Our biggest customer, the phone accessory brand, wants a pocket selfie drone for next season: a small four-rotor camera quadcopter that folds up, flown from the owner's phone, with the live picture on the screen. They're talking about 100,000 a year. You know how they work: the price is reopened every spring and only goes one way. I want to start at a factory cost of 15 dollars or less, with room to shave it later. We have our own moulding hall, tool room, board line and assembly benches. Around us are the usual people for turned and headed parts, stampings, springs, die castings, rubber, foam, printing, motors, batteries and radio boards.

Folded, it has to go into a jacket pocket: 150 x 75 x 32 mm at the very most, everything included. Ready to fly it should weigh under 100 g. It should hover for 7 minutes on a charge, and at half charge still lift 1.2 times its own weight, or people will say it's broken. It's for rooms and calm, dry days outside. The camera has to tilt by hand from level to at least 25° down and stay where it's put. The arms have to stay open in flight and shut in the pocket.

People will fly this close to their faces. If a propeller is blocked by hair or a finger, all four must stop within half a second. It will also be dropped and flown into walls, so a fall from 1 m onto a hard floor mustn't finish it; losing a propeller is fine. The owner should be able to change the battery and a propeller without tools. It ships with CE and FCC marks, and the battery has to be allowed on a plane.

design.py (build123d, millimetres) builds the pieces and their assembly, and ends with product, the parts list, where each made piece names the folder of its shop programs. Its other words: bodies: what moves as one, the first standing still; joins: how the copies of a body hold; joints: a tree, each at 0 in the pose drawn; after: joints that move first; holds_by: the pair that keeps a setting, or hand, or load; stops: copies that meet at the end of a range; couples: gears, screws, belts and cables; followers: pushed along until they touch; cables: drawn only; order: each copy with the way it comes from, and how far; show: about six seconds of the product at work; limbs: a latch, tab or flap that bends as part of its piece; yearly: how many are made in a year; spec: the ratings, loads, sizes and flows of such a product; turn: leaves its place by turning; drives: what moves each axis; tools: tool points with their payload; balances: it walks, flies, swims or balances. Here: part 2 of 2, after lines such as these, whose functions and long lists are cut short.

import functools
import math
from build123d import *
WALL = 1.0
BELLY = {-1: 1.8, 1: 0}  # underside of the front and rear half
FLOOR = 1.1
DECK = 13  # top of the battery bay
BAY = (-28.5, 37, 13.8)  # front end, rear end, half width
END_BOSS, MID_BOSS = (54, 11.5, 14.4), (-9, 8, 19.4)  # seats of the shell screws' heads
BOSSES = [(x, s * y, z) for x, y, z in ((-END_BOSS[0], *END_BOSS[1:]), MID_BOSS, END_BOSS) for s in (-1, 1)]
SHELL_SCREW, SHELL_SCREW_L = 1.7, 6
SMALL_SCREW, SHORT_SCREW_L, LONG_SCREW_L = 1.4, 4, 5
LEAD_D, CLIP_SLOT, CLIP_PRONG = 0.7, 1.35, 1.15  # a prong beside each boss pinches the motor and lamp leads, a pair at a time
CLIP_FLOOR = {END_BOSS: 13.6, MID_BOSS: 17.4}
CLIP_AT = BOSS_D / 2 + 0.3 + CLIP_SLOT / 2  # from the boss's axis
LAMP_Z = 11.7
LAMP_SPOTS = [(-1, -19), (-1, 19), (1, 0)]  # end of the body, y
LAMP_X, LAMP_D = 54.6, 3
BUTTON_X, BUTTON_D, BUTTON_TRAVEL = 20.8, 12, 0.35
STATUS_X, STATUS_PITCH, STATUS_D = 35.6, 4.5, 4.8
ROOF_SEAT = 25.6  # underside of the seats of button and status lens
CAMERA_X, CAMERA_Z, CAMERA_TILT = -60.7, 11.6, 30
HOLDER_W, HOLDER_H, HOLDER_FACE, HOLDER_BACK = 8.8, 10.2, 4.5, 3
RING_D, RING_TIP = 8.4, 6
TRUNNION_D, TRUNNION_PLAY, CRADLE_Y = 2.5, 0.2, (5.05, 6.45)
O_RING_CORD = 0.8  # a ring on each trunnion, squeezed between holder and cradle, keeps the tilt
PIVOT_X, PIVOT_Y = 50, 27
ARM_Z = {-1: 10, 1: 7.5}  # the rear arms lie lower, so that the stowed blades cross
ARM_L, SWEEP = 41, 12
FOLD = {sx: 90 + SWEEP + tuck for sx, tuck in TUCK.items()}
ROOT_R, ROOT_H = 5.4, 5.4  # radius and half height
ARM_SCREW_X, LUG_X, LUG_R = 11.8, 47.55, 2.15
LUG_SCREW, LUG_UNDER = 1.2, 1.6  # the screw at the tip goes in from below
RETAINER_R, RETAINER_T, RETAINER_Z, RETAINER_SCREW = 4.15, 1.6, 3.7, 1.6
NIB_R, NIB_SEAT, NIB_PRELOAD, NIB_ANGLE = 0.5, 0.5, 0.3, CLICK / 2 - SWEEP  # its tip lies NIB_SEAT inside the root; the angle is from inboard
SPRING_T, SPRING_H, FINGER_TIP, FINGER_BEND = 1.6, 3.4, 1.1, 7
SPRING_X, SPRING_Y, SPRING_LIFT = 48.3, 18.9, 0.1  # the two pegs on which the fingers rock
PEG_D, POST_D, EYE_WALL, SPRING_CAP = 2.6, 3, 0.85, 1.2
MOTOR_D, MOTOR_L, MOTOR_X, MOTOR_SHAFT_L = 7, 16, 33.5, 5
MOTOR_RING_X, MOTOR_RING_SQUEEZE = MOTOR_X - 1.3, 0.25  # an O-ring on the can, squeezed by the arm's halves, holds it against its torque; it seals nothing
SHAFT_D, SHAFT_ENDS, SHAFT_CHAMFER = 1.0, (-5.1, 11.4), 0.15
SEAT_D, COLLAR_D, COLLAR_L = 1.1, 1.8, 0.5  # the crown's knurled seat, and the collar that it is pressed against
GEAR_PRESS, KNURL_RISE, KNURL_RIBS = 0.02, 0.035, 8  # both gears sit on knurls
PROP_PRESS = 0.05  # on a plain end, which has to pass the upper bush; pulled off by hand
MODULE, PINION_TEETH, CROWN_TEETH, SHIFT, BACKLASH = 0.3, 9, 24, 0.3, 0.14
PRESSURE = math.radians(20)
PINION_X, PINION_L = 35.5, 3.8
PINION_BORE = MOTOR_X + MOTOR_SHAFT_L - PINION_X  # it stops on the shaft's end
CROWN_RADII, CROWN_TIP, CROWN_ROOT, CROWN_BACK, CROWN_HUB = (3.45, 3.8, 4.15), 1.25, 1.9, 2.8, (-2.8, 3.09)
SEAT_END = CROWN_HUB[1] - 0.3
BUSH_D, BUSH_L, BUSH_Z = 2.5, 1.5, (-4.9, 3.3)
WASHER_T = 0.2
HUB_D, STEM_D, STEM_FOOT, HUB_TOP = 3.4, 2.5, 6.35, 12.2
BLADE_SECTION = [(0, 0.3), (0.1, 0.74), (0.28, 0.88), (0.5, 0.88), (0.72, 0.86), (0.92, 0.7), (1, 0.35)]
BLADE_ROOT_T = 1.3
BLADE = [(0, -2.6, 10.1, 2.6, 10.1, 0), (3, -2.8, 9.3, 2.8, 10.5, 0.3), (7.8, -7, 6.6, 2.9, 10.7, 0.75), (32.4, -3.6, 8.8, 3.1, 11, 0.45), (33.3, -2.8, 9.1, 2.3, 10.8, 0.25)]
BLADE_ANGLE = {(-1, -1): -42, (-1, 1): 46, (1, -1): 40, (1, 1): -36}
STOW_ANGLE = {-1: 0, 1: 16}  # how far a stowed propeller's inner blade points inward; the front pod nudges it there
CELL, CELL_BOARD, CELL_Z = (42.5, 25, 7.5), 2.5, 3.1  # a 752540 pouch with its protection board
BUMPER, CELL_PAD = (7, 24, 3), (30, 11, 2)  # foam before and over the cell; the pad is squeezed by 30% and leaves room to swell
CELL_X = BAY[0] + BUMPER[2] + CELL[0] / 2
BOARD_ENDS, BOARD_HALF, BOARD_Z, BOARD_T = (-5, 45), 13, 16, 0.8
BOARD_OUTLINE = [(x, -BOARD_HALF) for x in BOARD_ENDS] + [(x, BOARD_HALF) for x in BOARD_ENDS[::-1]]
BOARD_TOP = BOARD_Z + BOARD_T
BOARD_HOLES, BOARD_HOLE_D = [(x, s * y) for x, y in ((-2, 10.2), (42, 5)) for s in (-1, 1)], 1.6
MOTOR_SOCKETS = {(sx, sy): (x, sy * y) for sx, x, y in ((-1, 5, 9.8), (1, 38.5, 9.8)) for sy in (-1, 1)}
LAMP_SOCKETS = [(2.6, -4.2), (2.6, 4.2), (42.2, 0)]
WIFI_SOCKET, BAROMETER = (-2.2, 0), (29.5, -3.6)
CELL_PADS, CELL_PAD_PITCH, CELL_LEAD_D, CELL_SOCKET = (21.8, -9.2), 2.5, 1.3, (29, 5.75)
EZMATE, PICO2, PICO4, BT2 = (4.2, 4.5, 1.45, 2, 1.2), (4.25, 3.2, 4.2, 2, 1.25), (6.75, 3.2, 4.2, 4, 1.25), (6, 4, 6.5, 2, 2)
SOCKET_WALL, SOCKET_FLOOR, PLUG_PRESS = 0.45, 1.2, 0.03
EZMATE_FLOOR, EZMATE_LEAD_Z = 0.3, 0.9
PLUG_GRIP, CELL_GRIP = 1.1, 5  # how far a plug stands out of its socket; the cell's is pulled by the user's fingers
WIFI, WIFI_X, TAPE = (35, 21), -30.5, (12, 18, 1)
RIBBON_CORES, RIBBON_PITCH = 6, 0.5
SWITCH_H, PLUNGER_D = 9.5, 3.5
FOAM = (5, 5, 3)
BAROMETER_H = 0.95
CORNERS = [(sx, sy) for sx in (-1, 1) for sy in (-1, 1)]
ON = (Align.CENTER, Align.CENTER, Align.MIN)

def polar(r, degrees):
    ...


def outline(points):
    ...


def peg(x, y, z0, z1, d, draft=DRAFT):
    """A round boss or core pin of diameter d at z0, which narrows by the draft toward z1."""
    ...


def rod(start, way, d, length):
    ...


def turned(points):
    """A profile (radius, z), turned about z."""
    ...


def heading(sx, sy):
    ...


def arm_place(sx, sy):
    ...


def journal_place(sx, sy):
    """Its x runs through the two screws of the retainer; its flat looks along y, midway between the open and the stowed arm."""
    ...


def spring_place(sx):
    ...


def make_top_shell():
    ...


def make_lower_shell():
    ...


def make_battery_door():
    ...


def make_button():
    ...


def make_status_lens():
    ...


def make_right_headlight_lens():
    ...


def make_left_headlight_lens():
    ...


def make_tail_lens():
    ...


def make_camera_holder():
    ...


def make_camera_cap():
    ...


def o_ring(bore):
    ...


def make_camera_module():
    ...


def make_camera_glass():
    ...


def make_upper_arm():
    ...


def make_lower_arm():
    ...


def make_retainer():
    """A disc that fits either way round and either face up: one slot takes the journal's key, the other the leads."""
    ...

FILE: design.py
def make_detent_spring():
    """One spring serves both arms of an end: two fingers that rock on pegs, and a bar between them that bends. The nibs are drawn free, NIB_PRELOAD into their notches."""
    out, eye = Vector(*polar(1, NIB_ANGLE - 90)), PEG_D / 2 + EYE_WALL
    on, rock = Vector(-out.Y, out.X), Vector(0, SPRING_Y)
    nib = Vector(PIVOT_X - SPRING_X, PIVOT_Y) + out * (ROOT_R - NIB_SEAT - NIB_PRELOAD + NIB_R)
    face = nib + out * 0.35
    finger = [rock, rock + out * (eye - 0.1), face + out * FINGER_TIP + on * NIB_R, face + on * NIB_R, face - on * 1.5]
    with BuildPart() as spring:
        with BuildSketch():
            Polygon(*finger, align=None)
            with Locations(Location(nib + out * 0.2, NIB_ANGLE - 90)):
                SlotCenterToCenter(0.4, 2 * NIB_R)
            with Locations(rock):
                Circle(eye)
            with Locations((-eye, 0)):
                Rectangle(SPRING_T, SPRING_Y, align=(Align.MIN, Align.MIN))
            Circle(POST_D / 2 + EYE_WALL)
            corners = [(SPRING_T - eye, eye), (SPRING_T - eye, SPRING_Y - eye), rock + on * eye]
            fillet([vertices().sort_by_distance(corner)[0] for corner in corners], 1)
            mirror(about=Plane.XZ)
        extrude(amount=SPRING_H)
        for s in (-1, 1):  # the arm's root slides down over each nib's lead-in
            add(peg(PIVOT_X - SPRING_X, s * PIVOT_Y, SPRING_H, SPRING_H - 1.1, 2 * ROOT_R + 0.3, 45), mode=Mode.SUBTRACT)
            add(peg(0, s * SPRING_Y, 0, SPRING_H, PEG_D + 0.06, 0), mode=Mode.SUBTRACT)
        add([peg(0, 0, 0, SPRING_H - SPRING_CAP, POST_D + 0.06, 0), peg(0, 0, 0, SPRING_H, SMALL_SCREW + 0.1, 0)], mode=Mode.SUBTRACT)
    return spring.part


# ================================================================ drive
def involute(angle):
    return math.tan(angle) - angle


def pinion_half_angle(r):
    """Half the angle that a pinion tooth fills at radius r."""
    base = MODULE * PINION_TEETH / 2 * math.cos(PRESSURE)
    return (math.pi / 2 + 2 * SHIFT * math.tan(PRESSURE)) / PINION_TEETH + involute(PRESSURE) - involute(math.acos(min(base / r, 1)))


def make_pinion():
    pitch = MODULE * PINION_TEETH / 2
    base, root, tip = pitch * math.cos(PRESSURE), pitch + MODULE * (SHIFT - 1.2), pitch + MODULE * (SHIFT + 1)
    radii = [base + (tip - base) * k / 4 for k in range(5)]
    with BuildPart() as pinion:
        with BuildSketch():
            with BuildLine():
                for k in range(PINION_TEETH):
                    at = lambda r, s, k=k: polar(r, 360 * k / PINION_TEETH + s * math.degrees(pinion_half_angle(r)))
                    for s in (-1, 1):
                        Line(at(root, s), at(base, s))
                        Spline(*[at(r, s) for r in radii])
                    Line(at(tip, -1), at(tip, 1))
                    RadiusArc(at(root, 1), at(root, -1, k + 1), -root)
            make_face()
        extrude(amount=PINION_L)
        r = (SHAFT_D - GEAR_PRESS) / 2
        add(turned([(0, 0), (r + 0.15, 0), (r, 0.3), (r, PINION_BORE), (0, PINION_BORE)]), mode=Mode.SUBTRACT)
    return pinion.part


def crown_tooth():
    """At each radius the tooth is that of a rack which meshes with the pinion, so it twists from steep to flat."""
    sections = []
    for radius in CROWN_RADII:
        rolling = radius * PINION_TEETH / CROWN_TEETH
        slope = math.tan(math.acos(MODULE * PINION_TEETH / 2 * math.cos(PRESSURE) / rolling))
        half = math.pi * radius / CROWN_TEETH - rolling * pinion_half_angle(rolling) - BACKLASH / 2
        foot, tip = (half + (depth - rolling) * slope for depth in (CROWN_ROOT, CROWN_TIP))
        sections.append(outline([(radius, -foot, CROWN_ROOT + 0.1), (radius, -foot, CROWN_ROOT), (radius, -tip, CROWN_TIP), (radius, tip, CROWN_TIP), (radius, foot, CROWN_ROOT), (radius, foot, CROWN_ROOT + 0.1)]))
    return Solid.make_loft(sections)


def make_crown_gear():
    r, hub, rim = (SEAT_D - GEAR_PRESS) / 2, 1.35, CROWN_RADII[-1] + 0.06
    low, high = CROWN_HUB
    with BuildPart() as crown:
        add(turned([(r + 0.15, low), (hub, low), (hub + 0.05, CROWN_ROOT), (rim, CROWN_ROOT), (rim, CROWN_ROOT + 0.35), (rim - 0.6, CROWN_BACK), (hub, CROWN_BACK), (hub - 0.2, high), (r, high), (r, low + 0.3)]))
        with PolarLocations(0, CROWN_TEETH):
            add(crown_tooth())
    return crown.part


def shaft_profile(stock=0.0):
    """Two ground journals, the crown's seat and the collar under it; stock is left on the journals."""
    (low, high), r, c = SHAFT_ENDS, SHAFT_D / 2, SHAFT_CHAMFER
    collar = CROWN_HUB[0] - COLLAR_L, CROWN_HUB[0]
    step = [] if stock else [(SEAT_D / 2, SEAT_END), (r, SEAT_END)]
    return [(0, low), (r - c, low), (r + stock, low + c + stock), (r + stock, collar[0]), (COLLAR_D / 2, collar[0]), (COLLAR_D / 2, collar[1]), (SEAT_D / 2, collar[1]), *step,
            (r + stock, high - c - stock), (r - c, high), (0, high)]


def make_rotor_shaft():
    """Hardened; knurled where the crown gear sits. The collar takes the push and pull of the propeller."""
    with BuildPart() as shaft:
        with BuildSketch(Plane.XZ):
            Polygon(*shaft_profile(), align=None)
        revolve(axis=Axis.Z)
    return shaft.part


def ring(bore, d, length):
    with BuildPart() as part:
        Cylinder(d / 2, length, align=ON)
        Hole(bore / 2)
    return part.part


def make_bush():
    return ring(SHAFT_D + 0.02, BUSH_D, BUSH_L)


def make_thrust_washer():
    return ring(SHAFT_D + 0.1, BUSH_D, WASHER_T)


def make_motor_can():
    with BuildPart() as can:
        with Locations((0, 0, -MOTOR_L)):
            Cylinder(MOTOR_D / 2, MOTOR_L, align=ON)
        fillet(can.edges().group_by(Axis.Z)[-1], 0.4)
        Cylinder(1.25, 0.5, align=ON)
        with Locations((0, 0, -MOTOR_L)):
            Cylinder(MOTOR_D / 2 - 0.5, 0.8, mode=Mode.SUBTRACT)  # the brush cap lies inside the rim
        with Locations((0, 0, 0.5)):
            Hole(SHAFT_D / 2 + 0.03, MOTOR_L - 1.5)
    return can.part


def make_motor_shaft():
    with BuildPart() as shaft:
        with Locations((0, 0, 3 - MOTOR_L)):
            Cylinder(SHAFT_D / 2, MOTOR_SHAFT_L + MOTOR_L - 3, align=ON)
        chamfer(shaft.edges().group_by(Axis.Z)[-1], 0.1)
        with BuildSketch(Plane.XY.offset(PINION_X - MOTOR_X + 0.5)):  # straight knurl
            with PolarLocations(SHAFT_D / 2 + KNURL_RISE - 0.1, KNURL_RIBS):
                RegularPolygon(0.1, 4)
        extrude(amount=PINION_BORE - 0.7)
    return shaft.part


# ================================================================ propellers
def blade_stations(hand):
    """From tip to tip: points of the cambered middle line, each with its thickness. hand is 1 for anticlockwise."""
    one = []
    for r, c0, z0, c1, z1, camber in BLADE:
        thick = [t if r else (t + back) / 2 for (u, t), (v, back) in zip(BLADE_SECTION, BLADE_SECTION[::-1])]
        swell = BLADE_ROOT_T / max(thick) if r < HUB_D else 1
        one.append([(Vector(r, hand * (c0 + u * (c1 - c0)), z0 + u * (z1 - z0) + 4 * u * (1 - u) * (camber + 0.01)), t * swell) for (u, _), t in zip(BLADE_SECTION, thick)])
    return [[(Vector(-p.X, -p.Y, p.Z), t) for p, t in station[::-1]] for station in one[:0:-1]] + one


def blade_line(station, side=0):
    """A station's upper face (1), lower face (-1) or middle line."""
    return Edge.make_spline([p + Vector(0, 0, side * t / 2) for p, t in station], parameters=[u for u, t in BLADE_SECTION])


def propeller(hand):
    sections = []
    for station in blade_stations(hand):
        upper, lower = blade_line(station, 1), blade_line(station, -1)
        sections.append(Wire([upper, Edge.make_line(upper @ 1, lower @ 1), lower, Edge.make_line(lower @ 0, upper @ 0)]))
    level, r = BLADE[0][2], (SHAFT_D - PROP_PRESS) / 2
    with BuildPart() as prop:
        add(Solid.make_loft(sections, ruled=True))
        with BuildSketch(Plane.XZ):
            with BuildLine():
                dome = RadiusArc((HUB_D / 2, HUB_TOP - 1.1), (0.7, HUB_TOP), -1.2)
                Polyline(dome @ 1, (0, HUB_TOP), (0, STEM_FOOT), (STEM_D / 2 - 0.04, STEM_FOOT), (STEM_D / 2, level), (HUB_D / 2, level), dome @ 0)
            make_face()
        revolve(axis=Axis.Z)
        add(turned([(0, STEM_FOOT), (r + 0.2, STEM_FOOT), (r, STEM_FOOT + 0.4), (r, SHAFT_ENDS[1]), (0.3, SHAFT_ENDS[1]), (0.3, HUB_TOP), (0, HUB_TOP)]), mode=Mode.SUBTRACT)  # it stops on the shaft's end
    return prop.part


def make_propeller_a():
    return propeller(1)


def make_propeller_b():
    return propeller(-1)


# ================================================================ electrics
def make_flight_board():
    with BuildPart() as board:
        with BuildSketch():
            Polygon(*BOARD_OUTLINE, align=None)
            fillet(vertices(), 1)
            with Locations(*BOARD_HOLES):
                Circle(BOARD_HOLE_D / 2, mode=Mode.SUBTRACT)
        extrude(amount=BOARD_T)
    return board.part


def socket(length, width, height, poles, pitch):
    with BuildPart() as shroud:
        Box(length, width, height, align=ON)
        with Locations((0, 0, SOCKET_FLOOR)):
            Box(length - 2 * SOCKET_WALL, width - 2 * SOCKET_WALL, height, align=ON, mode=Mode.SUBTRACT)
        with Locations((0, width / 2, SOCKET_FLOOR + 1)):
            Box(1.2, 2, height, align=ON, mode=Mode.SUBTRACT)
    return shroud.part


def plug(length, width, height, poles, pitch, grip=PLUG_GRIP):
    with BuildPart() as housing:
        with Locations((0, 0, SOCKET_FLOOR)):
            Box(length - 2 * SOCKET_WALL + PLUG_PRESS, width - 2 * SOCKET_WALL + PLUG_PRESS, height - SOCKET_FLOOR, align=ON)
        chamfer(housing.faces().sort_by(Axis.Z)[0].edges(), 0.3)
        with Locations((0, 0, height)):
            Box(length, width - 2 * SOCKET_WALL, grip, align=ON)
        with Locations((0, width / 2 - 0.5, SOCKET_FLOOR + 1.2)):
            Box(1, 1, height - SOCKET_FLOOR - 1.2, align=ON)
        with Locations((0, 0, height + grip)):
            with GridLocations(pitch, 0, poles, 1):
                Hole(pitch / 3, 1)
    return housing.part


def make_motor_socket():
    """A flat tray that its plug is pressed down into; the leads leave toward -y, through the gap that keys the plug."""
    length, width, height = EZMATE[:3]
    with BuildPart() as tray:
        Box(length, width, height, align=ON)
        with Locations((0, 0, EZMATE_FLOOR)):
            Box(length - 2 * SOCKET_WALL, width - 2 * SOCKET_WALL, height, align=ON, mode=Mode.SUBTRACT)
        with Locations((0, -width / 2, EZMATE_FLOOR)):
            Box(length - 3.5 * SOCKET_WALL, 2, height, align=ON, mode=Mode.SUBTRACT)
    return tray.part


def make_motor_plug():
    length, width, height, poles, pitch = EZMATE
    with BuildPart() as housing:
        with Locations((0, 0, EZMATE_FLOOR)):
            Box(length - 2 * SOCKET_WALL + PLUG_PRESS, width - 2 * SOCKET_WALL + PLUG_PRESS, height - EZMATE_FLOOR + 0.1, align=ON)
        chamfer(housing.faces().sort_by(Axis.Z)[0].edges(), 0.3)
        with Locations((0, 0.5 - width / 2, EZMATE_FLOOR)):
            Box(length - 4 * SOCKET_WALL, 1, height - EZMATE_FLOOR + 0.1, align=ON)
        add([rod((s * pitch / 2, -width / 2, EZMATE_LEAD_Z), (0, 1, 0), LEAD_D + 0.1, 1) for s in (-1, 1)], mode=Mode.SUBTRACT)
    return housing.part


def make_cell():
    length, width, thick = CELL
    with BuildPart() as cell:
        with Locations((-CELL_BOARD / 2, 0)):
            Box(length - CELL_BOARD, width, thick, align=ON)
        fillet(cell.edges().filter_by(Axis.X), 2)
        chamfer(cell.faces().sort_by(Axis.X)[0].edges(), 0.4)
        with Locations(((length - CELL_BOARD) / 2, 0, 0.7)):
            Box(CELL_BOARD, width - 3, thick - 1.4, align=ON)  # the protection board, under its tape
    return cell.part


def make_wifi_board():
    with BuildPart() as module:
        Box(*WIFI, 0.8, align=ON)
        with Locations((3, 0, 0.8)):
            Box(16, 15, 2, align=ON)  # screening can
        with Locations((-WIFI[0] / 2 + 3, 0, 0.8)):
            Box(4, 10, 1.6, align=ON)  # ribbon socket
        with Locations((WIFI[0] / 2 - 2.5, 0, 0.8)):
            Box(3.2, 7, 3.4, align=ON)  # supply and serial data
        with Locations((-8.5, -7, 0.8)):
            Box(4, 4, 1.8, align=ON)  # the converter's coil
        add(rod((-WIFI[0] / 2 + 2, 9.3, 1.2), (1, 0, 0), 1, 31))  # quarter-wave aerial
    return module.part


def pad(length, width, thick):
    with BuildPart() as piece:
        with BuildSketch():
            RectangleRounded(length, width, 1)
        extrude(amount=thick)
    return piece.part


def make_tape_pad():
    return pad(*TAPE)


def make_cell_bumper():
    return pad(*BUMPER)


def make_cell_pad():
    return pad(*CELL_PAD)


def make_barometer_foam():
    return pad(*FOAM)


def make_barometer():
    with BuildPart() as chip:
        Box(2, 2.5, BAROMETER_H, align=ON)
    return chip.part


def make_switch_body():
    with BuildPart() as body:
        Box(6, 6, 3.5, align=ON)
        with GridLocations(0, 4.5, 1, 2):
            Box(9, 0.7, 0.3, align=ON)
        with Locations((0, 0, 3.5)):
            Hole(PLUNGER_D / 2 + 0.1, 0.8 + BUTTON_TRAVEL)
    return body.part


def make_switch_plunger():
    with BuildPart() as plunger:
        with Locations((0, 0, 2.7)):
            Cylinder(PLUNGER_D / 2, SWITCH_H - 2.7, align=ON)
    return plunger.part


def make_lamp():
    with BuildPart() as lamp:
        Cylinder(LAMP_D / 2, 3.7, align=ON)
        with Locations((0, 0, 3.7)):
            Sphere(LAMP_D / 2)
        Cylinder(LAMP_D / 2 + 0.4, 1, align=ON)
        with Locations((-1.25, 0, -2), (1.25, 0, -2)):
            Box(0.5, 0.5, 2, align=ON)
    return lamp.part


def screw(d, length):
    """A thread-forming pan head with a cross recess."""
    head, high = 0.95 * d, 0.8 * d
    with BuildPart() as part:
        add(turned([(0, -length), (0.15, -length), (d / 2, 0.8 * d - length), (d / 2, 0), (head, 0), (head, 0.6 * high), (0.7 * head, high), (0, high)]))
        with Locations(Pos(0, 0, high), Pos(0, 0, high) * Rot(0, 0, 90)):
            Box(d, 0.22 * d, high, mode=Mode.SUBTRACT)
    return part.part


# ================================================================ assembly
ALONG_X, FLIP = Rot(0, 90, 0), Rot(180, 0, 0)
CAMERA = Pos(CAMERA_X, 0, CAMERA_Z) * Rot(0, -90, 0)
ARMS = [arm_place(sx, sy) for sx, sy in CORNERS]
ROTORS = [arm * Pos(ARM_L, 0) for arm in ARMS]
PROPS = {c: rotor * Rot(0, 0, BLADE_ANGLE[c] - heading(*c)) for c, rotor in zip(CORNERS, ROTORS)}
LAMPS = [Pos(sx * LAMP_X, y, LAMP_Z) * Rot(0, sx * 90, 0) * Rot(0, 0, 90) for sx, y in LAMP_SPOTS]
MOTOR_PLUGS = [Pos(*MOTOR_SOCKETS[c], BOARD_TOP) * Rot(0, 0, 90 * c[0]) for c in CORNERS]
MOTORS = {c: arm * Pos(MOTOR_X, 0) * ALONG_X for c, arm in zip(CORNERS, ARMS)}
LAMP_PLUGS = [Pos(*at, BOARD_TOP) * Rot(0, 0, 90) for at in LAMP_SOCKETS]
WIFI_PLUG = Pos(*WIFI_SOCKET, BOARD_TOP) * Rot(0, 0, 90)
CELL_PLUG = Pos(*CELL_SOCKET, BELLY[1] + FLOOR + BT2[0] / 2) * Rot(90, 0, 90)

if __name__ == "__main__":
    upper, lower, retainer, pinion, crown, shaft = make_upper_arm(), make_lower_arm(), make_retainer(), make_pinion(), make_crown_gear(), make_rotor_shaft()
    can, spindle, bush, washer, lamp = make_motor_can(), make_motor_shaft(), make_bush(), make_thrust_washer(), make_lamp()
    prop_a, prop_b, spring = make_propeller_a(), make_propeller_b(), make_detent_spring()
    shell_screw, long_screw, short_screw = screw(SHELL_SCREW, SHELL_SCREW_L), screw(SMALL_SCREW, LONG_SCREW_L), screw(SMALL_SCREW, SHORT_SCREW_L)
    lug_screw, camera_ring, motor_ring = screw(LUG_SCREW, SHORT_SCREW_L), o_ring(TRUNNION_D), o_ring(MOTOR_D)
    motor_socket, motor_plug, lamp_socket, lamp_plug = make_motor_socket(), make_motor_plug(), socket(*PICO2), plug(*PICO2)
    assembly = Compound(children=[
        Location() * make_lower_shell(),  # Lower shell-1
        Location() * make_top_shell(),  # Top shell-1
        Location() * make_battery_door(),  # Battery door-1
        Location((BUTTON_X, 0, 0)) * make_button(),  # Button-1
        Location((STATUS_X, 0, ROOF_SEAT)) * make_status_lens(),  # Status lens-1
        Location() * make_left_headlight_lens(),  # Left headlight lens-1
        Location() * make_right_headlight_lens(),  # Right headlight lens-1
        Location() * make_tail_lens(),  # Tail lens-1
        CAMERA * make_camera_holder(),  # Camera holder-1
        CAMERA * make_camera_cap(),  # Camera cap-1
        CAMERA * make_camera_module(),  # Camera module-1
        CAMERA * make_camera_glass(),  # Camera glass-1
        *[CAMERA * Pos(0, s * (HOLDER_W / 2 + CRADLE_Y[0]) / 2) * Rot(90, 0, 0) * camera_ring for s in (-1, 1)],  # Camera O-ring
        *[arm * upper for arm in ARMS],  # Upper arm
        *[arm * lower for arm in ARMS],  # Lower arm
        *[journal_place(*c) * Pos(0, 0, RETAINER_Z) * retainer for c in CORNERS],  # Retainer
        *[spring_place(sx) * spring for sx in (-1, 1)],  # Detent spring
        *[MOTORS[sx, sy] * can for sx, sy in CORNERS if sx != sy],  # Motor can
        *[MOTORS[sx, sy] * spindle for sx, sy in CORNERS if sx != sy],  # Motor shaft
        *[MOTORS[sx, sy] * can for sx, sy in CORNERS if sx == sy],  # Reverse motor can
        *[MOTORS[sx, sy] * spindle for sx, sy in CORNERS if sx == sy],  # Reverse motor shaft
        *[arm * Pos(MOTOR_RING_X, 0) * ALONG_X * motor_ring for arm in ARMS],  # Motor O-ring
        *[arm * Pos(PINION_X, 0) * ALONG_X * pinion for arm in ARMS],  # Pinion
        *[rotor * crown for rotor in ROTORS],  # Crown gear
        *[rotor * shaft for rotor in ROTORS],  # Rotor shaft
        *[rotor * Pos(0, 0, z) * bush for z in BUSH_Z for rotor in ROTORS],  # Bush
        *[rotor * Pos(0, 0, CROWN_HUB[1]) * washer for rotor in ROTORS],  # Thrust washer
        *[PROPS[sx, sy] * prop_a for sx, sy in CORNERS if sx == sy],  # Propeller A
        *[PROPS[sx, sy] * prop_b for sx, sy in CORNERS if sx != sy],  # Propeller B
        Location((0, 0, BOARD_Z)) * make_flight_board(),  # Flight board-1
        Location((BUTTON_X, 0, BOARD_TOP), (0, 0, 90)) * make_switch_body(),  # Switch body-1
        Location((BUTTON_X, 0, BOARD_TOP)) * make_switch_plunger(),  # Switch plunger-1
        Location((*BAROMETER, BOARD_TOP)) * make_barometer(),  # Barometer-1
        Location((*BAROMETER, BOARD_TOP)) * make_barometer_foam(),  # Barometer foam-1
        *[place * motor_socket for place in MOTOR_PLUGS],  # Motor socket
        *[place * motor_plug for place in MOTOR_PLUGS],  # Motor plug
        *[place * lamp_socket for place in LAMP_PLUGS],  # Lamp socket
        *[place * lamp_plug for place in LAMP_PLUGS],  # Lamp plug
        WIFI_PLUG * socket(*PICO4),  # Wi-Fi socket-1
        WIFI_PLUG * plug(*PICO4),  # Wi-Fi plug-1
        CELL_PLUG * socket(*BT2),  # Battery socket-1
        CELL_PLUG * plug(*BT2, CELL_GRIP),  # Battery plug-1
        Location((CELL_X, 0, CELL_Z)) * make_cell(),  # Battery-1
        Location((BAY[0], 0, DECK - WALL - 0.3 - BUMPER[0] / 2), (0, 90, 0)) * make_cell_bumper(),  # Cell bumper-1
        Location((CELL_X, 0, DECK - WALL - CELL_PAD[2])) * make_cell_pad(),  # Cell pad-1
        Location((BAY[0] + TAPE[0] / 2 + 0.8, 0, DECK)) * make_tape_pad(),  # Tape pad-1
        Location((WIFI_X, 0, DECK + TAPE[2])) * make_wifi_board(),  # Wi-Fi board-1
        *[place * lamp for place in LAMPS[:2]],  # Headlight LED
        LAMPS[2] * make_lamp(),  # Tail LED-1
        *[Pos(*boss) * FLIP * shell_screw for boss in BOSSES],  # Shell screw
        *[arm * Pos(ARM_SCREW_X, 0, 1.5) * long_screw for arm in ARMS],  # Arm screw
        *[arm * Pos(LUG_X, 0, -LUG_UNDER) * FLIP * lug_screw for arm in ARMS],  # Lug screw
        *[journal_place(*c) * Pos(s * RETAINER_SCREW, 0, RETAINER_Z + RETAINER_T) * long_screw for c in CORNERS for s in (-1, 1)],  # Retainer screw
        *[spring_place(sx) * Pos(0, 0, SPRING_H) * short_screw for sx in (-1, 1)],  # Spring screw
        *[Pos(x, y, BOARD_TOP) * short_screw for x, y in BOARD_HOLES],  # Board screw
    ])

# ================================================================ product
NAMES = dict(zip(CORNERS, ("front left", "front right", "rear left", "rear right")))
NUMBERED = list(enumerate(CORNERS, 1))
PROP_OF = {(-1, -1): "Propeller A-1", (1, 1): "Propeller A-2", (-1, 1): "Propeller B-1", (1, -1): "Propeller B-2"}
# A rotor, seen from above, turns as its motor does, seen from the shaft's end: the anticlockwise motors drive the propellers A.
MOTOR_OF = {(-1, -1): "Reverse motor {}-1", (1, 1): "Reverse motor {}-2", (-1, 1): "Motor {}-1", (1, -1): "Motor {}-2"}
SPRING_OF = {-1: "Detent spring-1", 1: "Detent spring-2"}
RATIO = CROWN_TEETH / PINION_TEETH
# A rotor hovers at 12,900 rpm and 1.4 mN m, on 2.7 V and 1.3 A. With the cell's 0.07 ohm and 0.09 ohm in each motor's leads, switch and shunt,
# full throttle lifts 1.55 times the weight on a full cell (16,000 rpm, 1.9 A a motor), 1.35 times at half charge and 1.3 times at 3.7 V.
MOTOR_TORQUE, LIMIT_TORQUE, GEAR_YIELD, MOTOR_RPM = 0.001, 0.0014, 0.88, 42800  # N m at 2 A and at the current limit of 2.8 A; rpm at full throttle
BLUE, UP, DOWN = "#3559dc plastic", [0, 0, 1], [0, 0, -1]
MOTOR = "coreless motor 7 x 16, knurled shaft 1, 3.7 V, 63000 rpm, 0.55 ohm"
FORWARD, REVERSE = f"{MOTOR}, clockwise, red and blue leads AWG 28", f"{MOTOR}, anticlockwise, white and black leads AWG 28"
SWITCH = "tactile switch 6 x 6 x 9.5, surface mount, 1.6 N"
MODULE_NAME = "camera module 0.3 MP, 640 x 480, 6.5 x 6.5, with lens and ribbon"


def point(place, *at):
    return [round(v, 3) for v in (place * Pos(*at)).position]


def way(place, *toward):
    return [round(v, 5) for v in (place * Pos(*toward)).position - place.position]


def stowed(c):
    """How far a propeller turns from where it is drawn until it lies ready for its recess."""
    return (c[0] * c[1] * (STOW_ANGLE[c[0]] - FOLD[c[0]]) - BLADE_ANGLE[c] + 90) % 180 - 90


def folded(sx, share=1):
    """Both arms of one end; the propellers only ride on them."""
    return {f"{NAMES[sx, sy]} fold": share * FOLD[sx] for sy in (-1, 1)}


def before_fold(sx, sy):
    """The blade is lined up first; a front arm follows the rear one."""
    rear = {f"{NAMES[1, sy]} rotor": stowed((1, sy)), f"{NAMES[1, sy]} fold": FOLD[1]} if sx < 0 else {}
    return {f"{NAMES[sx, sy]} rotor": stowed((sx, sy)), **rear}


def motor(c):
    return [MOTOR_OF[c].format(part) for part in ("can", "shaft")]


def made(folder, material="ABS", finish=BLUE, **more):
    return {"folder": folder, "material": material, "finish": finish, **more}


def bought(name, material, finish, grams):
    return {"bought": name, "material": material, "finish": finish, "grams": grams}


def put(copies, source=UP, travel=30, **more):
    return {"put": copies if isinstance(copies, list) else [copies], "from": source, "travel": travel, **more}


def copies(name, count):
    return [f"{name}-{k}" for k in range(1, count + 1)]


def arm_steps(k, c):
    return [
        {"group": f"motor {k}", "steps": [{"put": motor(c)}, *[put(f"{piece}-{k}", way(arm_place(*c), 1, 0, 0), 9) for piece in ("Motor O-ring", "Pinion")]]},
        {"group": f"spindle {k}", "steps": [{"put": [f"Rotor shaft-{k}"]}, put(f"Crown gear-{k}", UP, 16), put(f"Thrust washer-{k}", UP, 10)]},
        {"group": f"cover {k}", "steps": [{"put": [f"Upper arm-{k}"]}, put(f"Bush-{k + 4}", DOWN, 8)]},
        {"group": f"arm {k}", "steps": [{"put": [f"Lower arm-{k}"]}, put(f"Bush-{k}", UP, 8), put(f"@motor {k}", UP, 10), put(f"@spindle {k}", UP, 10), put(f"@cover {k}", UP, 15),
                                        put(f"Arm screw-{k}", UP, 10), put(f"Lug screw-{k}", DOWN, 10)]},
    ]


def finger(c):
    """A detent finger rocks with its eye about the peg, away from its arm's root."""
    sx, sy = c
    low, high = sorted((sx * sy * (SPRING_Y - PEG_D / 2 - 1), sx * sy * PIVOT_Y))
    return {"name": f"{NAMES[c]} detent", "of": SPRING_OF[sx], "box": [[-PEG_D, low, -1], [10, high, SPRING_H + 1]],
            "at": point(spring_place(sx), 0, sx * sy * SPRING_Y, SPRING_H / 2), "axis": [0, 0, -sx * sy], "range": [0, FINGER_BEND]}


def lead_pair(path, colours, first, last):
    """Two leads side by side along a path of (body, point, distance between them); the first colour is the left one. first and last are their directions at the ends."""
    leads = []
    for side, colour in zip((1, -1), colours):
        through = []
        for k, (body, at, apart) in enumerate(path):
            run = Vector(path[min(k + 1, len(path) - 1)][1]) - Vector(path[max(k - 1, 0)][1])
            run = Vector(first) if k == 0 else Vector(last) if k == len(path) - 1 and not last[2] else run
            through.append([body, [round(v, 3) for v in Vector(at) + Vector(-run.Y, run.X).normalized() * (side * apart / 2)]])
        leads.append({"d": LEAD_D, "finish": f"{colour} plastic", "through": [through[0] + [first], *through[1:-1], through[-1] + [last]]})
    return leads


def clip_run(sx, sy, layer):
    """Through the clip of an end boss, and from the nose on over the Wi-Fi board and through the clip of a middle boss. Layer 0 lies under layer 1."""
    x, lift = sx * (END_BOSS[0] - CLIP_AT), LEAD_D * (layer + 0.6)
    run = [(x, sy * (END_BOSS[1] + s), CLIP_FLOOR[END_BOSS] + lift + 0.1) for s in (1.2, -1.2)]
    if sx < 0:
        y, z = sy * (MID_BOSS[1] - CLIP_AT), CLIP_FLOOR[MID_BOSS] + lift
        run += [(x + 1.4, sy * 7, z - 1.8), (-44, y + sy * 0.5, z - 0.2), (-36, y, z), (-24, y, z), (-15, y, z), (MID_BOSS[0] - 1.2, y, z), (MID_BOSS[0] + 1.2, y, z)]
    return run

def motor_leads(c):
    """From the brush cap in a slack wave past the screw boss, up beside the journal and through the retainer, out of the hood and through the clips to the plug."""
    (sx, sy), arm, post, (x, y) = c, arm_place(*c), journal_place(*c), MOTOR_SOCKETS[c]
    hand, z = sx * sy, BOARD_TOP + EZMATE_LEAD_Z
    inside = [(MOTOR_X - MOTOR_L + 0.4, 0, 0), (15.6, -0.7, -0.5), (13.8, -2.1, -1), (11.8, -2.75, -1), (9.4, -2, -1.2), (7.2, -0.7, -1.5), (5, 0.4, -1.1)]
    path = [(f"{NAMES[c]} arm", point(arm, a, hand * b, h), 2 if k == 0 else LEAD_D) for k, (a, b, h) in enumerate(inside)]
    run = [point(post, 0.6 * hand, 2.7, 0.2), point(post, 0, 2.3, 2.4), point(post, 0, 2.1, 5.2), (sx * (PIVOT_X - 0.4), sy * (PIVOT_Y - 0.4), ARM_Z[sx] + 7.5), (sx * PIVOT_X, sy * 22, ARM_Z[sx] + 7.3), (sx * PIVOT_X, sy * 17, 15.8)]
    run += clip_run(sx, sy, 1)
    run += [(-5, sy * 5.6, 18.5), (-1.5, sy * 7.4, 18.3), (0.8, sy * 9.2, 17.9)] if sx < 0 else [(48.4, sy * 7.8, 16.3), (45.6, sy * 8.2, 17.8), (43, sy * 9.5, z)]
    path += [("frame", at, LEAD_D) for at in run] + [("frame", (x + sx * (EZMATE[1] / 2 - 0.3), y, z), EZMATE[4])]
    return lead_pair(path, ("white", "black") if hand > 0 else ("red", "blue"), way(arm, -1, 0, 0), [-sx, 0, 0])


def lamp_leads(k):
    """The yellow lead runs from the anode to pin 1, which lies toward -y in all three sockets."""
    (sx, y), (px, py), sy = LAMP_SPOTS[k], LAMP_SOCKETS[k], math.copysign(1, LAMP_SPOTS[k][1])
    if sx < 0:
        run = [(-50.2, sy * 17.4, 12.2), (-49.9, sy * 15, 13.5), *clip_run(sx, sy, 0), (-5.6, sy * 4.2, 18), (-3.4, sy * 4.4, 20.2), (-2, py, 23.2)]
    else:
        run = [(49.6, 0, 13.4), (48.4, 0, 18), (47.2, 0, 22.8)]
    path = [("frame", (sx * (LAMP_X - 2), y, LAMP_Z), 2.5), *[("frame", at, LEAD_D) for at in run],
            ("frame", (px + sx * 2.2, py, 24.4), PICO2[4]), ("frame", (px, py, BOARD_TOP + PICO2[2] + PLUG_GRIP - 0.3), PICO2[4])]
    return lead_pair(path, ("yellow", "green") if sx > 0 else ("green", "yellow"), [-sx, 0, 0], DOWN)


def wifi_lead(k, colour):
    y, x = (k - 1.5) * PICO4[4], WIFI_X + WIFI[0] / 2 - 2.5
    return {"d": 0.7, "finish": f"{colour} plastic", "through": [["frame", [x, y, DECK + TAPE[2] + 4.2], UP], ["frame", [x + 3, y, 22.8]], ["frame", [WIFI_SOCKET[0] - 2.8, y, 24.6], [1, 0, 0]],
                                                                ["frame", [WIFI_SOCKET[0], y, BOARD_TOP + PICO4[2] + PLUG_GRIP - 0.3], DOWN]]}


def ribbon_core(k):
    """From the sensor's back through the cap, in a loop that lets the camera tilt, to the Wi-Fi board."""
    y, back = (k - (RIBBON_CORES - 1) / 2) * RIBBON_PITCH, [1, 0, 0]
    return {"d": 0.4, "finish": "orange plastic", "through": [["camera", point(CAMERA, 2.6, y, -1.6), back], ["camera", point(CAMERA, 2.6, y, -4.4), back], ["frame", [-52, y, 16.6], back],
                                                              ["frame", [WIFI_X - WIFI[0] / 2 + 1, y, DECK + TAPE[2] + 1.6], back]]}


def cell_lead(side, colour):
    """From the protection board in a loop to the cell's plug."""
    x, y, z = point(CELL_PLUG, side * BT2[4] / 2, 0, BT2[2] + CELL_GRIP - 0.3)
    return {"d": CELL_LEAD_D, "finish": f"{colour} plastic", "through": [["frame", [CELL_X + CELL[0] / 2, 2.5, z + 1.6], [1, -0.3, 0]], ["frame", [x - 8.2, y + 2, z + 0.6], [0, -1, 0]],
                                                                        ["frame", [x - 4.1, y - 5.6, z], [1, 0, 0]], ["frame", [x, y, z], [0, 1, 0]]]}


def flying_lead(side, colour):
    """From its hole in the flight board down through its slot in the deck, and in a loop to the cell's socket."""
    (x, y, z), pad = point(CELL_PLUG, side * BT2[4] / 2, 0, 0), (CELL_PADS[0] - side * CELL_PAD_PITCH / 2, CELL_PADS[1])
    return {"d": CELL_LEAD_D, "finish": f"{colour} plastic", "through": [["frame", [*pad, BOARD_Z], DOWN], ["frame", [*pad, DECK - WALL], DOWN], ["frame", [pad[0], pad[1] + 4.4, 8.2], [0, 1, 0]], ["frame", [pad[0], y + 1, 9], [0, 1, 0]],
                                                                        ["frame", [(pad[0] + x) / 2 + side * 0.7, y + 5.6, (9 + z) / 2], [1, 0, -0.7]], ["frame", [x, y, z], [0, -1, 0]]]}


SPIN = {f"{NAMES[c]} rotor": c[0] * c[1] for c in CORNERS}
product = {
    "name": "Foldable selfie quadcopter",
    "yearly": 100000,
    "pieces": {
        "Lower shell": made("lower_shell"),
        "Top shell": made("top_shell"),
        "Battery door": made("battery_door"),
        "Button": made("button"),
        "Status lens": made("status_lens", "PC", "white plastic"),
        "Left headlight lens": made("left_headlight_lens", "PC", "white plastic"),
        "Right headlight lens": made("right_headlight_lens", "PC", "white plastic"),
        "Tail lens": made("tail_lens", "PC", "red plastic"),
        "Camera holder": made("camera_holder"),
        "Camera cap": made("camera_cap"),
        "Upper arm": made("upper_arm"),
        "Lower arm": made("lower_arm"),
        "Retainer": made("retainer", "acetal (POM)", "white plastic"),
        "Detent spring": made("detent_spring", "acetal (POM)", "black plastic", flexible=True),
        "Pinion": made("pinion", "PA6", "white plastic"),
        "Crown gear": made("crown_gear", "acetal (POM)", "black plastic"),
        "Rotor shaft": made("rotor_shaft", "stainless steel 420", "steel"),
        "Propeller A": made("propeller_a", "PP"),
        "Propeller B": made("propeller_b", "PP"),
        "Flight board": made("flight_board", "FR4", "green"),
        "Barometer foam": made("barometer_foam", "foam", "black foam"),
        "Tape pad": made("tape_pad", "foam", "white foam"),
        "Cell bumper": made("cell_bumper", "foam", "black foam"),
        "Cell pad": made("cell_pad", "foam", "black foam"),
        "Camera module": bought(MODULE_NAME, "plastic", "black plastic", 0.4),
        "Camera glass": bought(MODULE_NAME, "glass", "#4a3a9a plastic", 0.01),
        "Camera O-ring": {"bought": f"ORING {TRUNNION_D}x{O_RING_CORD}"},
        "Motor can": bought(FORWARD, "steel, nickel plated", "nickel", 2.7),
        "Motor shaft": bought(FORWARD, "stainless steel", "steel", 0.15),
        "Reverse motor can": bought(REVERSE, "steel, nickel plated", "nickel", 2.7),
        "Reverse motor shaft": bought(REVERSE, "stainless steel", "steel", 0.15),
        "Motor O-ring": {"bought": f"ORING {MOTOR_D}x{O_RING_CORD}"},
        "Bush": bought("sintered bronze bush 1 x 2.5 x 1.5", "sintered bronze", "bronze", 0.04),
        "Thrust washer": bought("shim washer 1.1 x 2.5 x 0.2", "stainless steel", "steel", 0.006),
        "Switch body": bought(SWITCH, "pa6", "black plastic", 0.25),
        "Switch plunger": bought(SWITCH, "pom", "grey plastic", 0.025),
        "Barometer": bought("pressure sensor BMP280", "steel", "steel", 0.02),
        "Motor socket": bought("Molex Pico-EZmate socket 78171-0002, 2 poles, 3 A", "pa6", "black plastic", 0.04),
        "Motor plug": bought("Molex Pico-EZmate plug 78172-0002, 2 poles, 3 A", "pa6", "black plastic", 0.03),
        "Lamp socket": bought("Molex PicoBlade socket 53047, 2 poles, 1 A", "pa6", "white plastic", 0.06),
        "Lamp plug": bought("Molex PicoBlade plug 51021, 2 poles, 1 A", "pa6", "white plastic", 0.04),
        "Wi-Fi socket": bought("Molex PicoBlade socket 53047, 4 poles, 1 A", "pa6", "white plastic", 0.1),
        "Wi-Fi plug": bought("Molex PicoBlade plug 51021, 4 poles, 1 A", "pa6", "white plastic", 0.08),
        "Battery socket": bought("BT2.0 socket on a 40 mm lead AWG 22, 2 poles, 9 A, 15 A peak", "pa6", "white plastic", 0.6),
        "Battery plug": bought("BT2.0 plug, 2 poles, 9 A, 15 A peak", "pa6", "white plastic", 0.25),
        "Battery": bought("lithium polymer pouch cell 752540, 3.7 V, 500 mAh, 25C, with protection board and thermistor, 42.5 long", "cell in aluminium foil", "aluminium", 14.5),
        "Wi-Fi board": bought("Wi-Fi video module 2.4 GHz, 3.7 V 0.8 W, with aerial", "FR4", "#1c2f66 plastic", 3.5),
        "Headlight LED": bought("white LED 3 mm, 3 V 15 mA", "epoxy", "clear", 0.1),
        "Tail LED": bought("red LED 3 mm, 2 V 15 mA", "epoxy", "red plastic", 0.1),
        "Shell screw": {"bought": f"TAPPING {SHELL_SCREW}x{SHELL_SCREW_L}"},
        "Arm screw": {"bought": f"TAPPING {SMALL_SCREW}x{LONG_SCREW_L}", "finish": "blackened steel"},
        "Lug screw": {"bought": f"TAPPING {LUG_SCREW}x{SHORT_SCREW_L}", "finish": "blackened steel"},
        "Retainer screw": {"bought": f"TAPPING {SMALL_SCREW}x{LONG_SCREW_L}"},
        "Spring screw": {"bought": f"TAPPING {SMALL_SCREW}x{SHORT_SCREW_L}"},
        "Board screw": {"bought": f"TAPPING {SMALL_SCREW}x{SHORT_SCREW_L}"},
    },
    "bodies": {
        "frame": ["Lower shell-1"],
        **{f"{NAMES[c]} arm": [f"{piece}-{k}" for piece in ("Lower arm", "Upper arm", "Motor O-ring", "Bush", "Arm screw", "Lug screw")] + [f"Bush-{k + 4}", motor(c)[0]] for k, c in NUMBERED},
        **{f"{NAMES[c]} propeller": [f"{piece}-{k}" for piece in ("Rotor shaft", "Crown gear", "Thrust washer")] + [PROP_OF[c]] for k, c in NUMBERED},
        **{f"{NAMES[c]} armature": [motor(c)[1], f"Pinion-{k}"] for k, c in NUMBERED},
        "camera": ["Camera holder-1", "Camera cap-1", "Camera module-1", "Camera glass-1", *copies("Camera O-ring", 2)],
        "button": ["Button-1", "Switch plunger-1"],  # the switch's own spring returns it
    },
    "joins": [
        *[join for k, c in NUMBERED for join in (
            [f"Pinion-{k}", motor(c)[1], "press"], [f"Crown gear-{k}", f"Rotor shaft-{k}", "press"], [PROP_OF[c], f"Rotor shaft-{k}", "press"],
            [f"Bush-{k}", f"Lower arm-{k}", "press"], [f"Bush-{k + 4}", f"Upper arm-{k}", "press"])],
        *[[f"{lens} lens-1", "Top shell-1", "glue"] for lens in ("Status", "Left headlight", "Right headlight", "Tail")],
        *[[lamp, "Lower shell-1", "glue"] for lamp in (*copies("Headlight LED", 2), "Tail LED-1")],
        *[[f"{kind} socket-{k}", "Flight board-1", "solder"] for kind, count in (("Motor", 4), ("Lamp", 3), ("Wi-Fi", 1)) for k in range(1, count + 1)],
        # the plugs hold by their contacts and friction locks
        *[[f"{kind} plug-{k}", f"{kind} socket-{k}", "press"] for kind, count in (("Motor", 4), ("Lamp", 3), ("Wi-Fi", 1), ("Battery", 1)) for k in range(1, count + 1)],
        ["Switch body-1", "Flight board-1", "solder"], ["Barometer-1", "Flight board-1", "solder"],
        ["Barometer foam-1", "Flight board-1", "glue"],  # by its rim, so that the sensor's port stays open
        ["Tape pad-1", "Lower shell-1", "glue"], ["Wi-Fi board-1", "Tape pad-1", "glue"],  # the tape is self-adhesive
        ["Cell bumper-1", "Lower shell-1", "glue"], ["Cell pad-1", "Lower shell-1", "glue"],
        ["Camera glass-1", "Camera module-1", "glue"], ["Camera cap-1", "Camera holder-1", "glue"], ["Battery door-1", "Lower shell-1", "snap"],
    ],
    "joints": [
        *[joint for k, c in NUMBERED for joint in (
            {"name": f"{NAMES[c]} fold", "type": "hinge", "on": "frame", "moves": f"{NAMES[c]} arm", "at": point(arm_place(*c), 0, 0, 0), "axis": [0, 0, c[0] * c[1]], "range": [0, FOLD[c[0]]],
             "after": before_fold(*c), "holds_by": [finger(c)["name"], f"Lower arm-{k}"]},
            {"name": f"{NAMES[c]} rotor", "type": "hinge", "on": f"{NAMES[c]} arm", "moves": f"{NAMES[c]} propeller", "at": point(arm_place(*c), ARM_L, 0, 0), "axis": UP},
            {"name": f"{NAMES[c]} motor", "type": "hinge", "on": f"{NAMES[c]} arm", "moves": f"{NAMES[c]} armature", "at": point(arm_place(*c), MOTOR_X, 0, 0), "axis": way(arm_place(*c), 1, 0, 0)})],
        {"name": "camera tilt", "type": "hinge", "on": "frame", "moves": "camera", "at": [CAMERA_X, 0, CAMERA_Z], "axis": [0, -1, 0], "range": [0, CAMERA_TILT], "holds_by": ["Camera O-ring-1", "Lower shell-1"]},
        {"name": "power", "type": "slide", "on": "frame", "moves": "button", "at": [BUTTON_X, 0, ROOF_SEAT], "axis": DOWN, "range": [0, BUTTON_TRAVEL]},
    ],
    "stops": [
        *[{"joint": f"{NAMES[c]} fold", "at": at, "between": [f"Lower arm-{k}", "Lower shell-1"]} for k, c in NUMBERED for at in (0, FOLD[c[0]])],
        {"joint": "camera tilt", "at": 0, "between": ["Camera holder-1", "Lower shell-1"]}, {"joint": "camera tilt", "at": CAMERA_TILT, "between": ["Camera holder-1", "Lower shell-1"]},
        {"joint": "power", "at": BUTTON_TRAVEL, "between": ["Switch plunger-1", "Switch body-1"]},
    ],
    "couples": [{"follows": f"{NAMES[c]} motor", "drive": f"{NAMES[c]} rotor", "ratio": RATIO, "between": [f"Pinion-{k}", f"Crown gear-{k}"]} for k, c in NUMBERED],
    "limbs": [finger(c) for c in CORNERS],
    "followers": [{"joint": finger(c)["name"], "between": [SPRING_OF[c[0]], f"Lower arm-{k}"], "toward": -1} for k, c in NUMBERED],
    "drives": [{"joint": f"{NAMES[c]} rotor", "by": motor(c), "rated": round(MOTOR_TORQUE * RATIO * GEAR_YIELD, 4), "peak": round(LIMIT_TORQUE * RATIO * GEAR_YIELD, 4),
                "speed": MOTOR_RPM * 6 / RATIO} for c in CORNERS],
    "tools": [{"on": "Camera module-1", "at": [CAMERA_X - RING_TIP, 0, CAMERA_Z], "payload_kg": 0}],  # it carries nothing but its own camera
    "balances": True,  # it flies
    # VBAT, 3.7 V from the cell (12.5 A at most) by its two leads, the BT2.0 plug and the flying lead (AWG 22): 4.3 A in hover, 7.9 A at full throttle, 11.5 A with all four at their limit.
    #   Each motor, 1.9 A at full throttle: its own CSD16327Q3 with a flyback diode and a 20 milliohm shunt, by two leads (AWG 28) through the fold to a Pico-EZmate plug (3 A).
    #   The controller reads each shunt in every pulse and holds the motor to 2.8 A; one that stays there for 0.3 s is jammed, and all four are cut and braked.
    #   The brake is an AO3401A across each motor, on only while its CSD16327Q3 is off; it carries about 4 A at first. Its gate is pulled up to VBAT, and a small transistor draws it down.
    #   Every socket has plus on pin 1; the anticlockwise motors go front left and rear right, the clockwise ones on the other diagonal.
    # VSW, 3.7 V, 0.3 A, from VBAT through an AO3401A that the button latches on:
    #   the Wi-Fi board by four leads (supply and serial data), which feeds the camera by its ribbon; three lamps of 15 mA, each by two leads and a PicoBlade plug.
    # +3V0, 30 mA, from VSW through a regulator: controller, gyro, barometer and status lamps, all on the flight board.
    # The button is also the stop: on a long press the controller drops the latch, and pull-downs shut all four motor transistors. There are no encoders or fans.
    "cables": [
        *[lead for c in CORNERS for lead in motor_leads(c)],
        *[lead for k in range(len(LAMP_SPOTS)) for lead in lamp_leads(k)],
        *[wifi_lead(k, colour) for k, colour in enumerate(("red", "black", "yellow", "white"))],
        *[lead(side, colour) for lead in (cell_lead, flying_lead) for side, colour in ((1, "red"), (-1, "black"))],
        *[ribbon_core(k) for k in range(RIBBON_CORES)],
    ],
    "order": [
        *[step for k, c in NUMBERED for step in arm_steps(k, c)],
        {"group": "camera", "steps": [{"put": ["Camera holder-1"]}, put(["Camera module-1", "Camera glass-1"], [1, 0, 0], 12), put("Camera cap-1", [1, 0, 0], 6),
                                      put("Camera O-ring-1", [0, -1, 0], 5), put("Camera O-ring-2", [0, 1, 0], 5)]},
        {"group": "board", "steps": [{"put": ["Flight board-1"]}, put(["Switch body-1", "Switch plunger-1"], UP, 8), put("Barometer-1", UP, 8),
                                     put([*copies("Motor socket", 4), *copies("Lamp socket", 3), "Wi-Fi socket-1"], UP, 8), put("Barometer foam-1", UP, 8)]},
        {"group": "roof", "steps": [{"put": ["Top shell-1"]}, *[{"put": [f"{side} headlight lens-1"], "path": [[3, 0, 0], [0, 0, -15]]} for side in ("Left", "Right")],
                                    {"put": ["Tail lens-1"], "path": [[-4, 0, 0], [0, 0, -15]]}, put("Status lens-1", DOWN, 25)]},
        {"group": "cell plug", "steps": [{"put": ["Battery socket-1"]}, put("Battery plug-1", [0, -1, 0], 8)]},
        {"put": ["Lower shell-1"]},
        put(copies("Detent spring", 2), UP, 20), put(copies("Spring screw", 2), UP, 20),
        *[put(f"@arm {k}", UP, 20) for k, c in NUMBERED],
        put(copies("Retainer", 4), UP, 10), put(copies("Retainer screw", 8), UP, 10),
        put([*copies("Headlight LED", 2), "Tail LED-1"], UP, 12), put("@camera", UP, 15),
        put("@board", UP, 15), put(copies("Board screw", 4), UP, 12),
        put("Tape pad-1", UP, 15), put("Wi-Fi board-1", UP, 15),
        put([*copies("Motor plug", 4), *copies("Lamp plug", 3), "Wi-Fi plug-1"], UP, 8),
        put("Button-1", UP, 8), put("@roof", UP, 25), put(copies("Shell screw", 6), DOWN, 28),
        put(list(PROP_OF.values()), UP, 12),
        put("Cell bumper-1", DOWN, 14), put("Cell pad-1", DOWN, 14), put("Battery-1", DOWN, 14), put("@cell plug", DOWN, 14),
        {"put": ["Battery door-1"], "path": [[1.6, 0, -0.35], [0, 0, -12]], "turn": {"at": [BAY[0], 0, BELLY[-1] + FLOOR], "axis": [0, 1, 0], "angle": 14}},
    ],
    "show": [
        {"move": {"power": BUTTON_TRAVEL}, "seconds": 0.2},
        {"move": {"power": 0}, "light": True, "seconds": 0.2},
        {"move": {**{name: 1080 * hand for name, hand in SPIN.items()}, "camera tilt": CAMERA_TILT}, "seconds": 2.2, "steady": True},
        {"move": {**{f"{NAMES[c]} rotor": stowed(c) + c[0] * c[1] * 1260 for c in CORNERS}, "camera tilt": 0}, "seconds": 0.6},
        {"move": {"power": BUTTON_TRAVEL}, "seconds": 0.2},
        {"move": {**folded(1), "power": 0}, "seconds": 0.9},
        {"move": folded(-1), "seconds": 0.9},
        {"move": folded(-1, 0), "seconds": 0.7},
        {"move": folded(1, 0), "seconds": 0.7},
    ],
    "spec": {
        "grams": 80,  # ready to fly, with its cell
        "volts": 3.7, "watts": 15, "run_hours": 0.12,  # in hover
    },
}
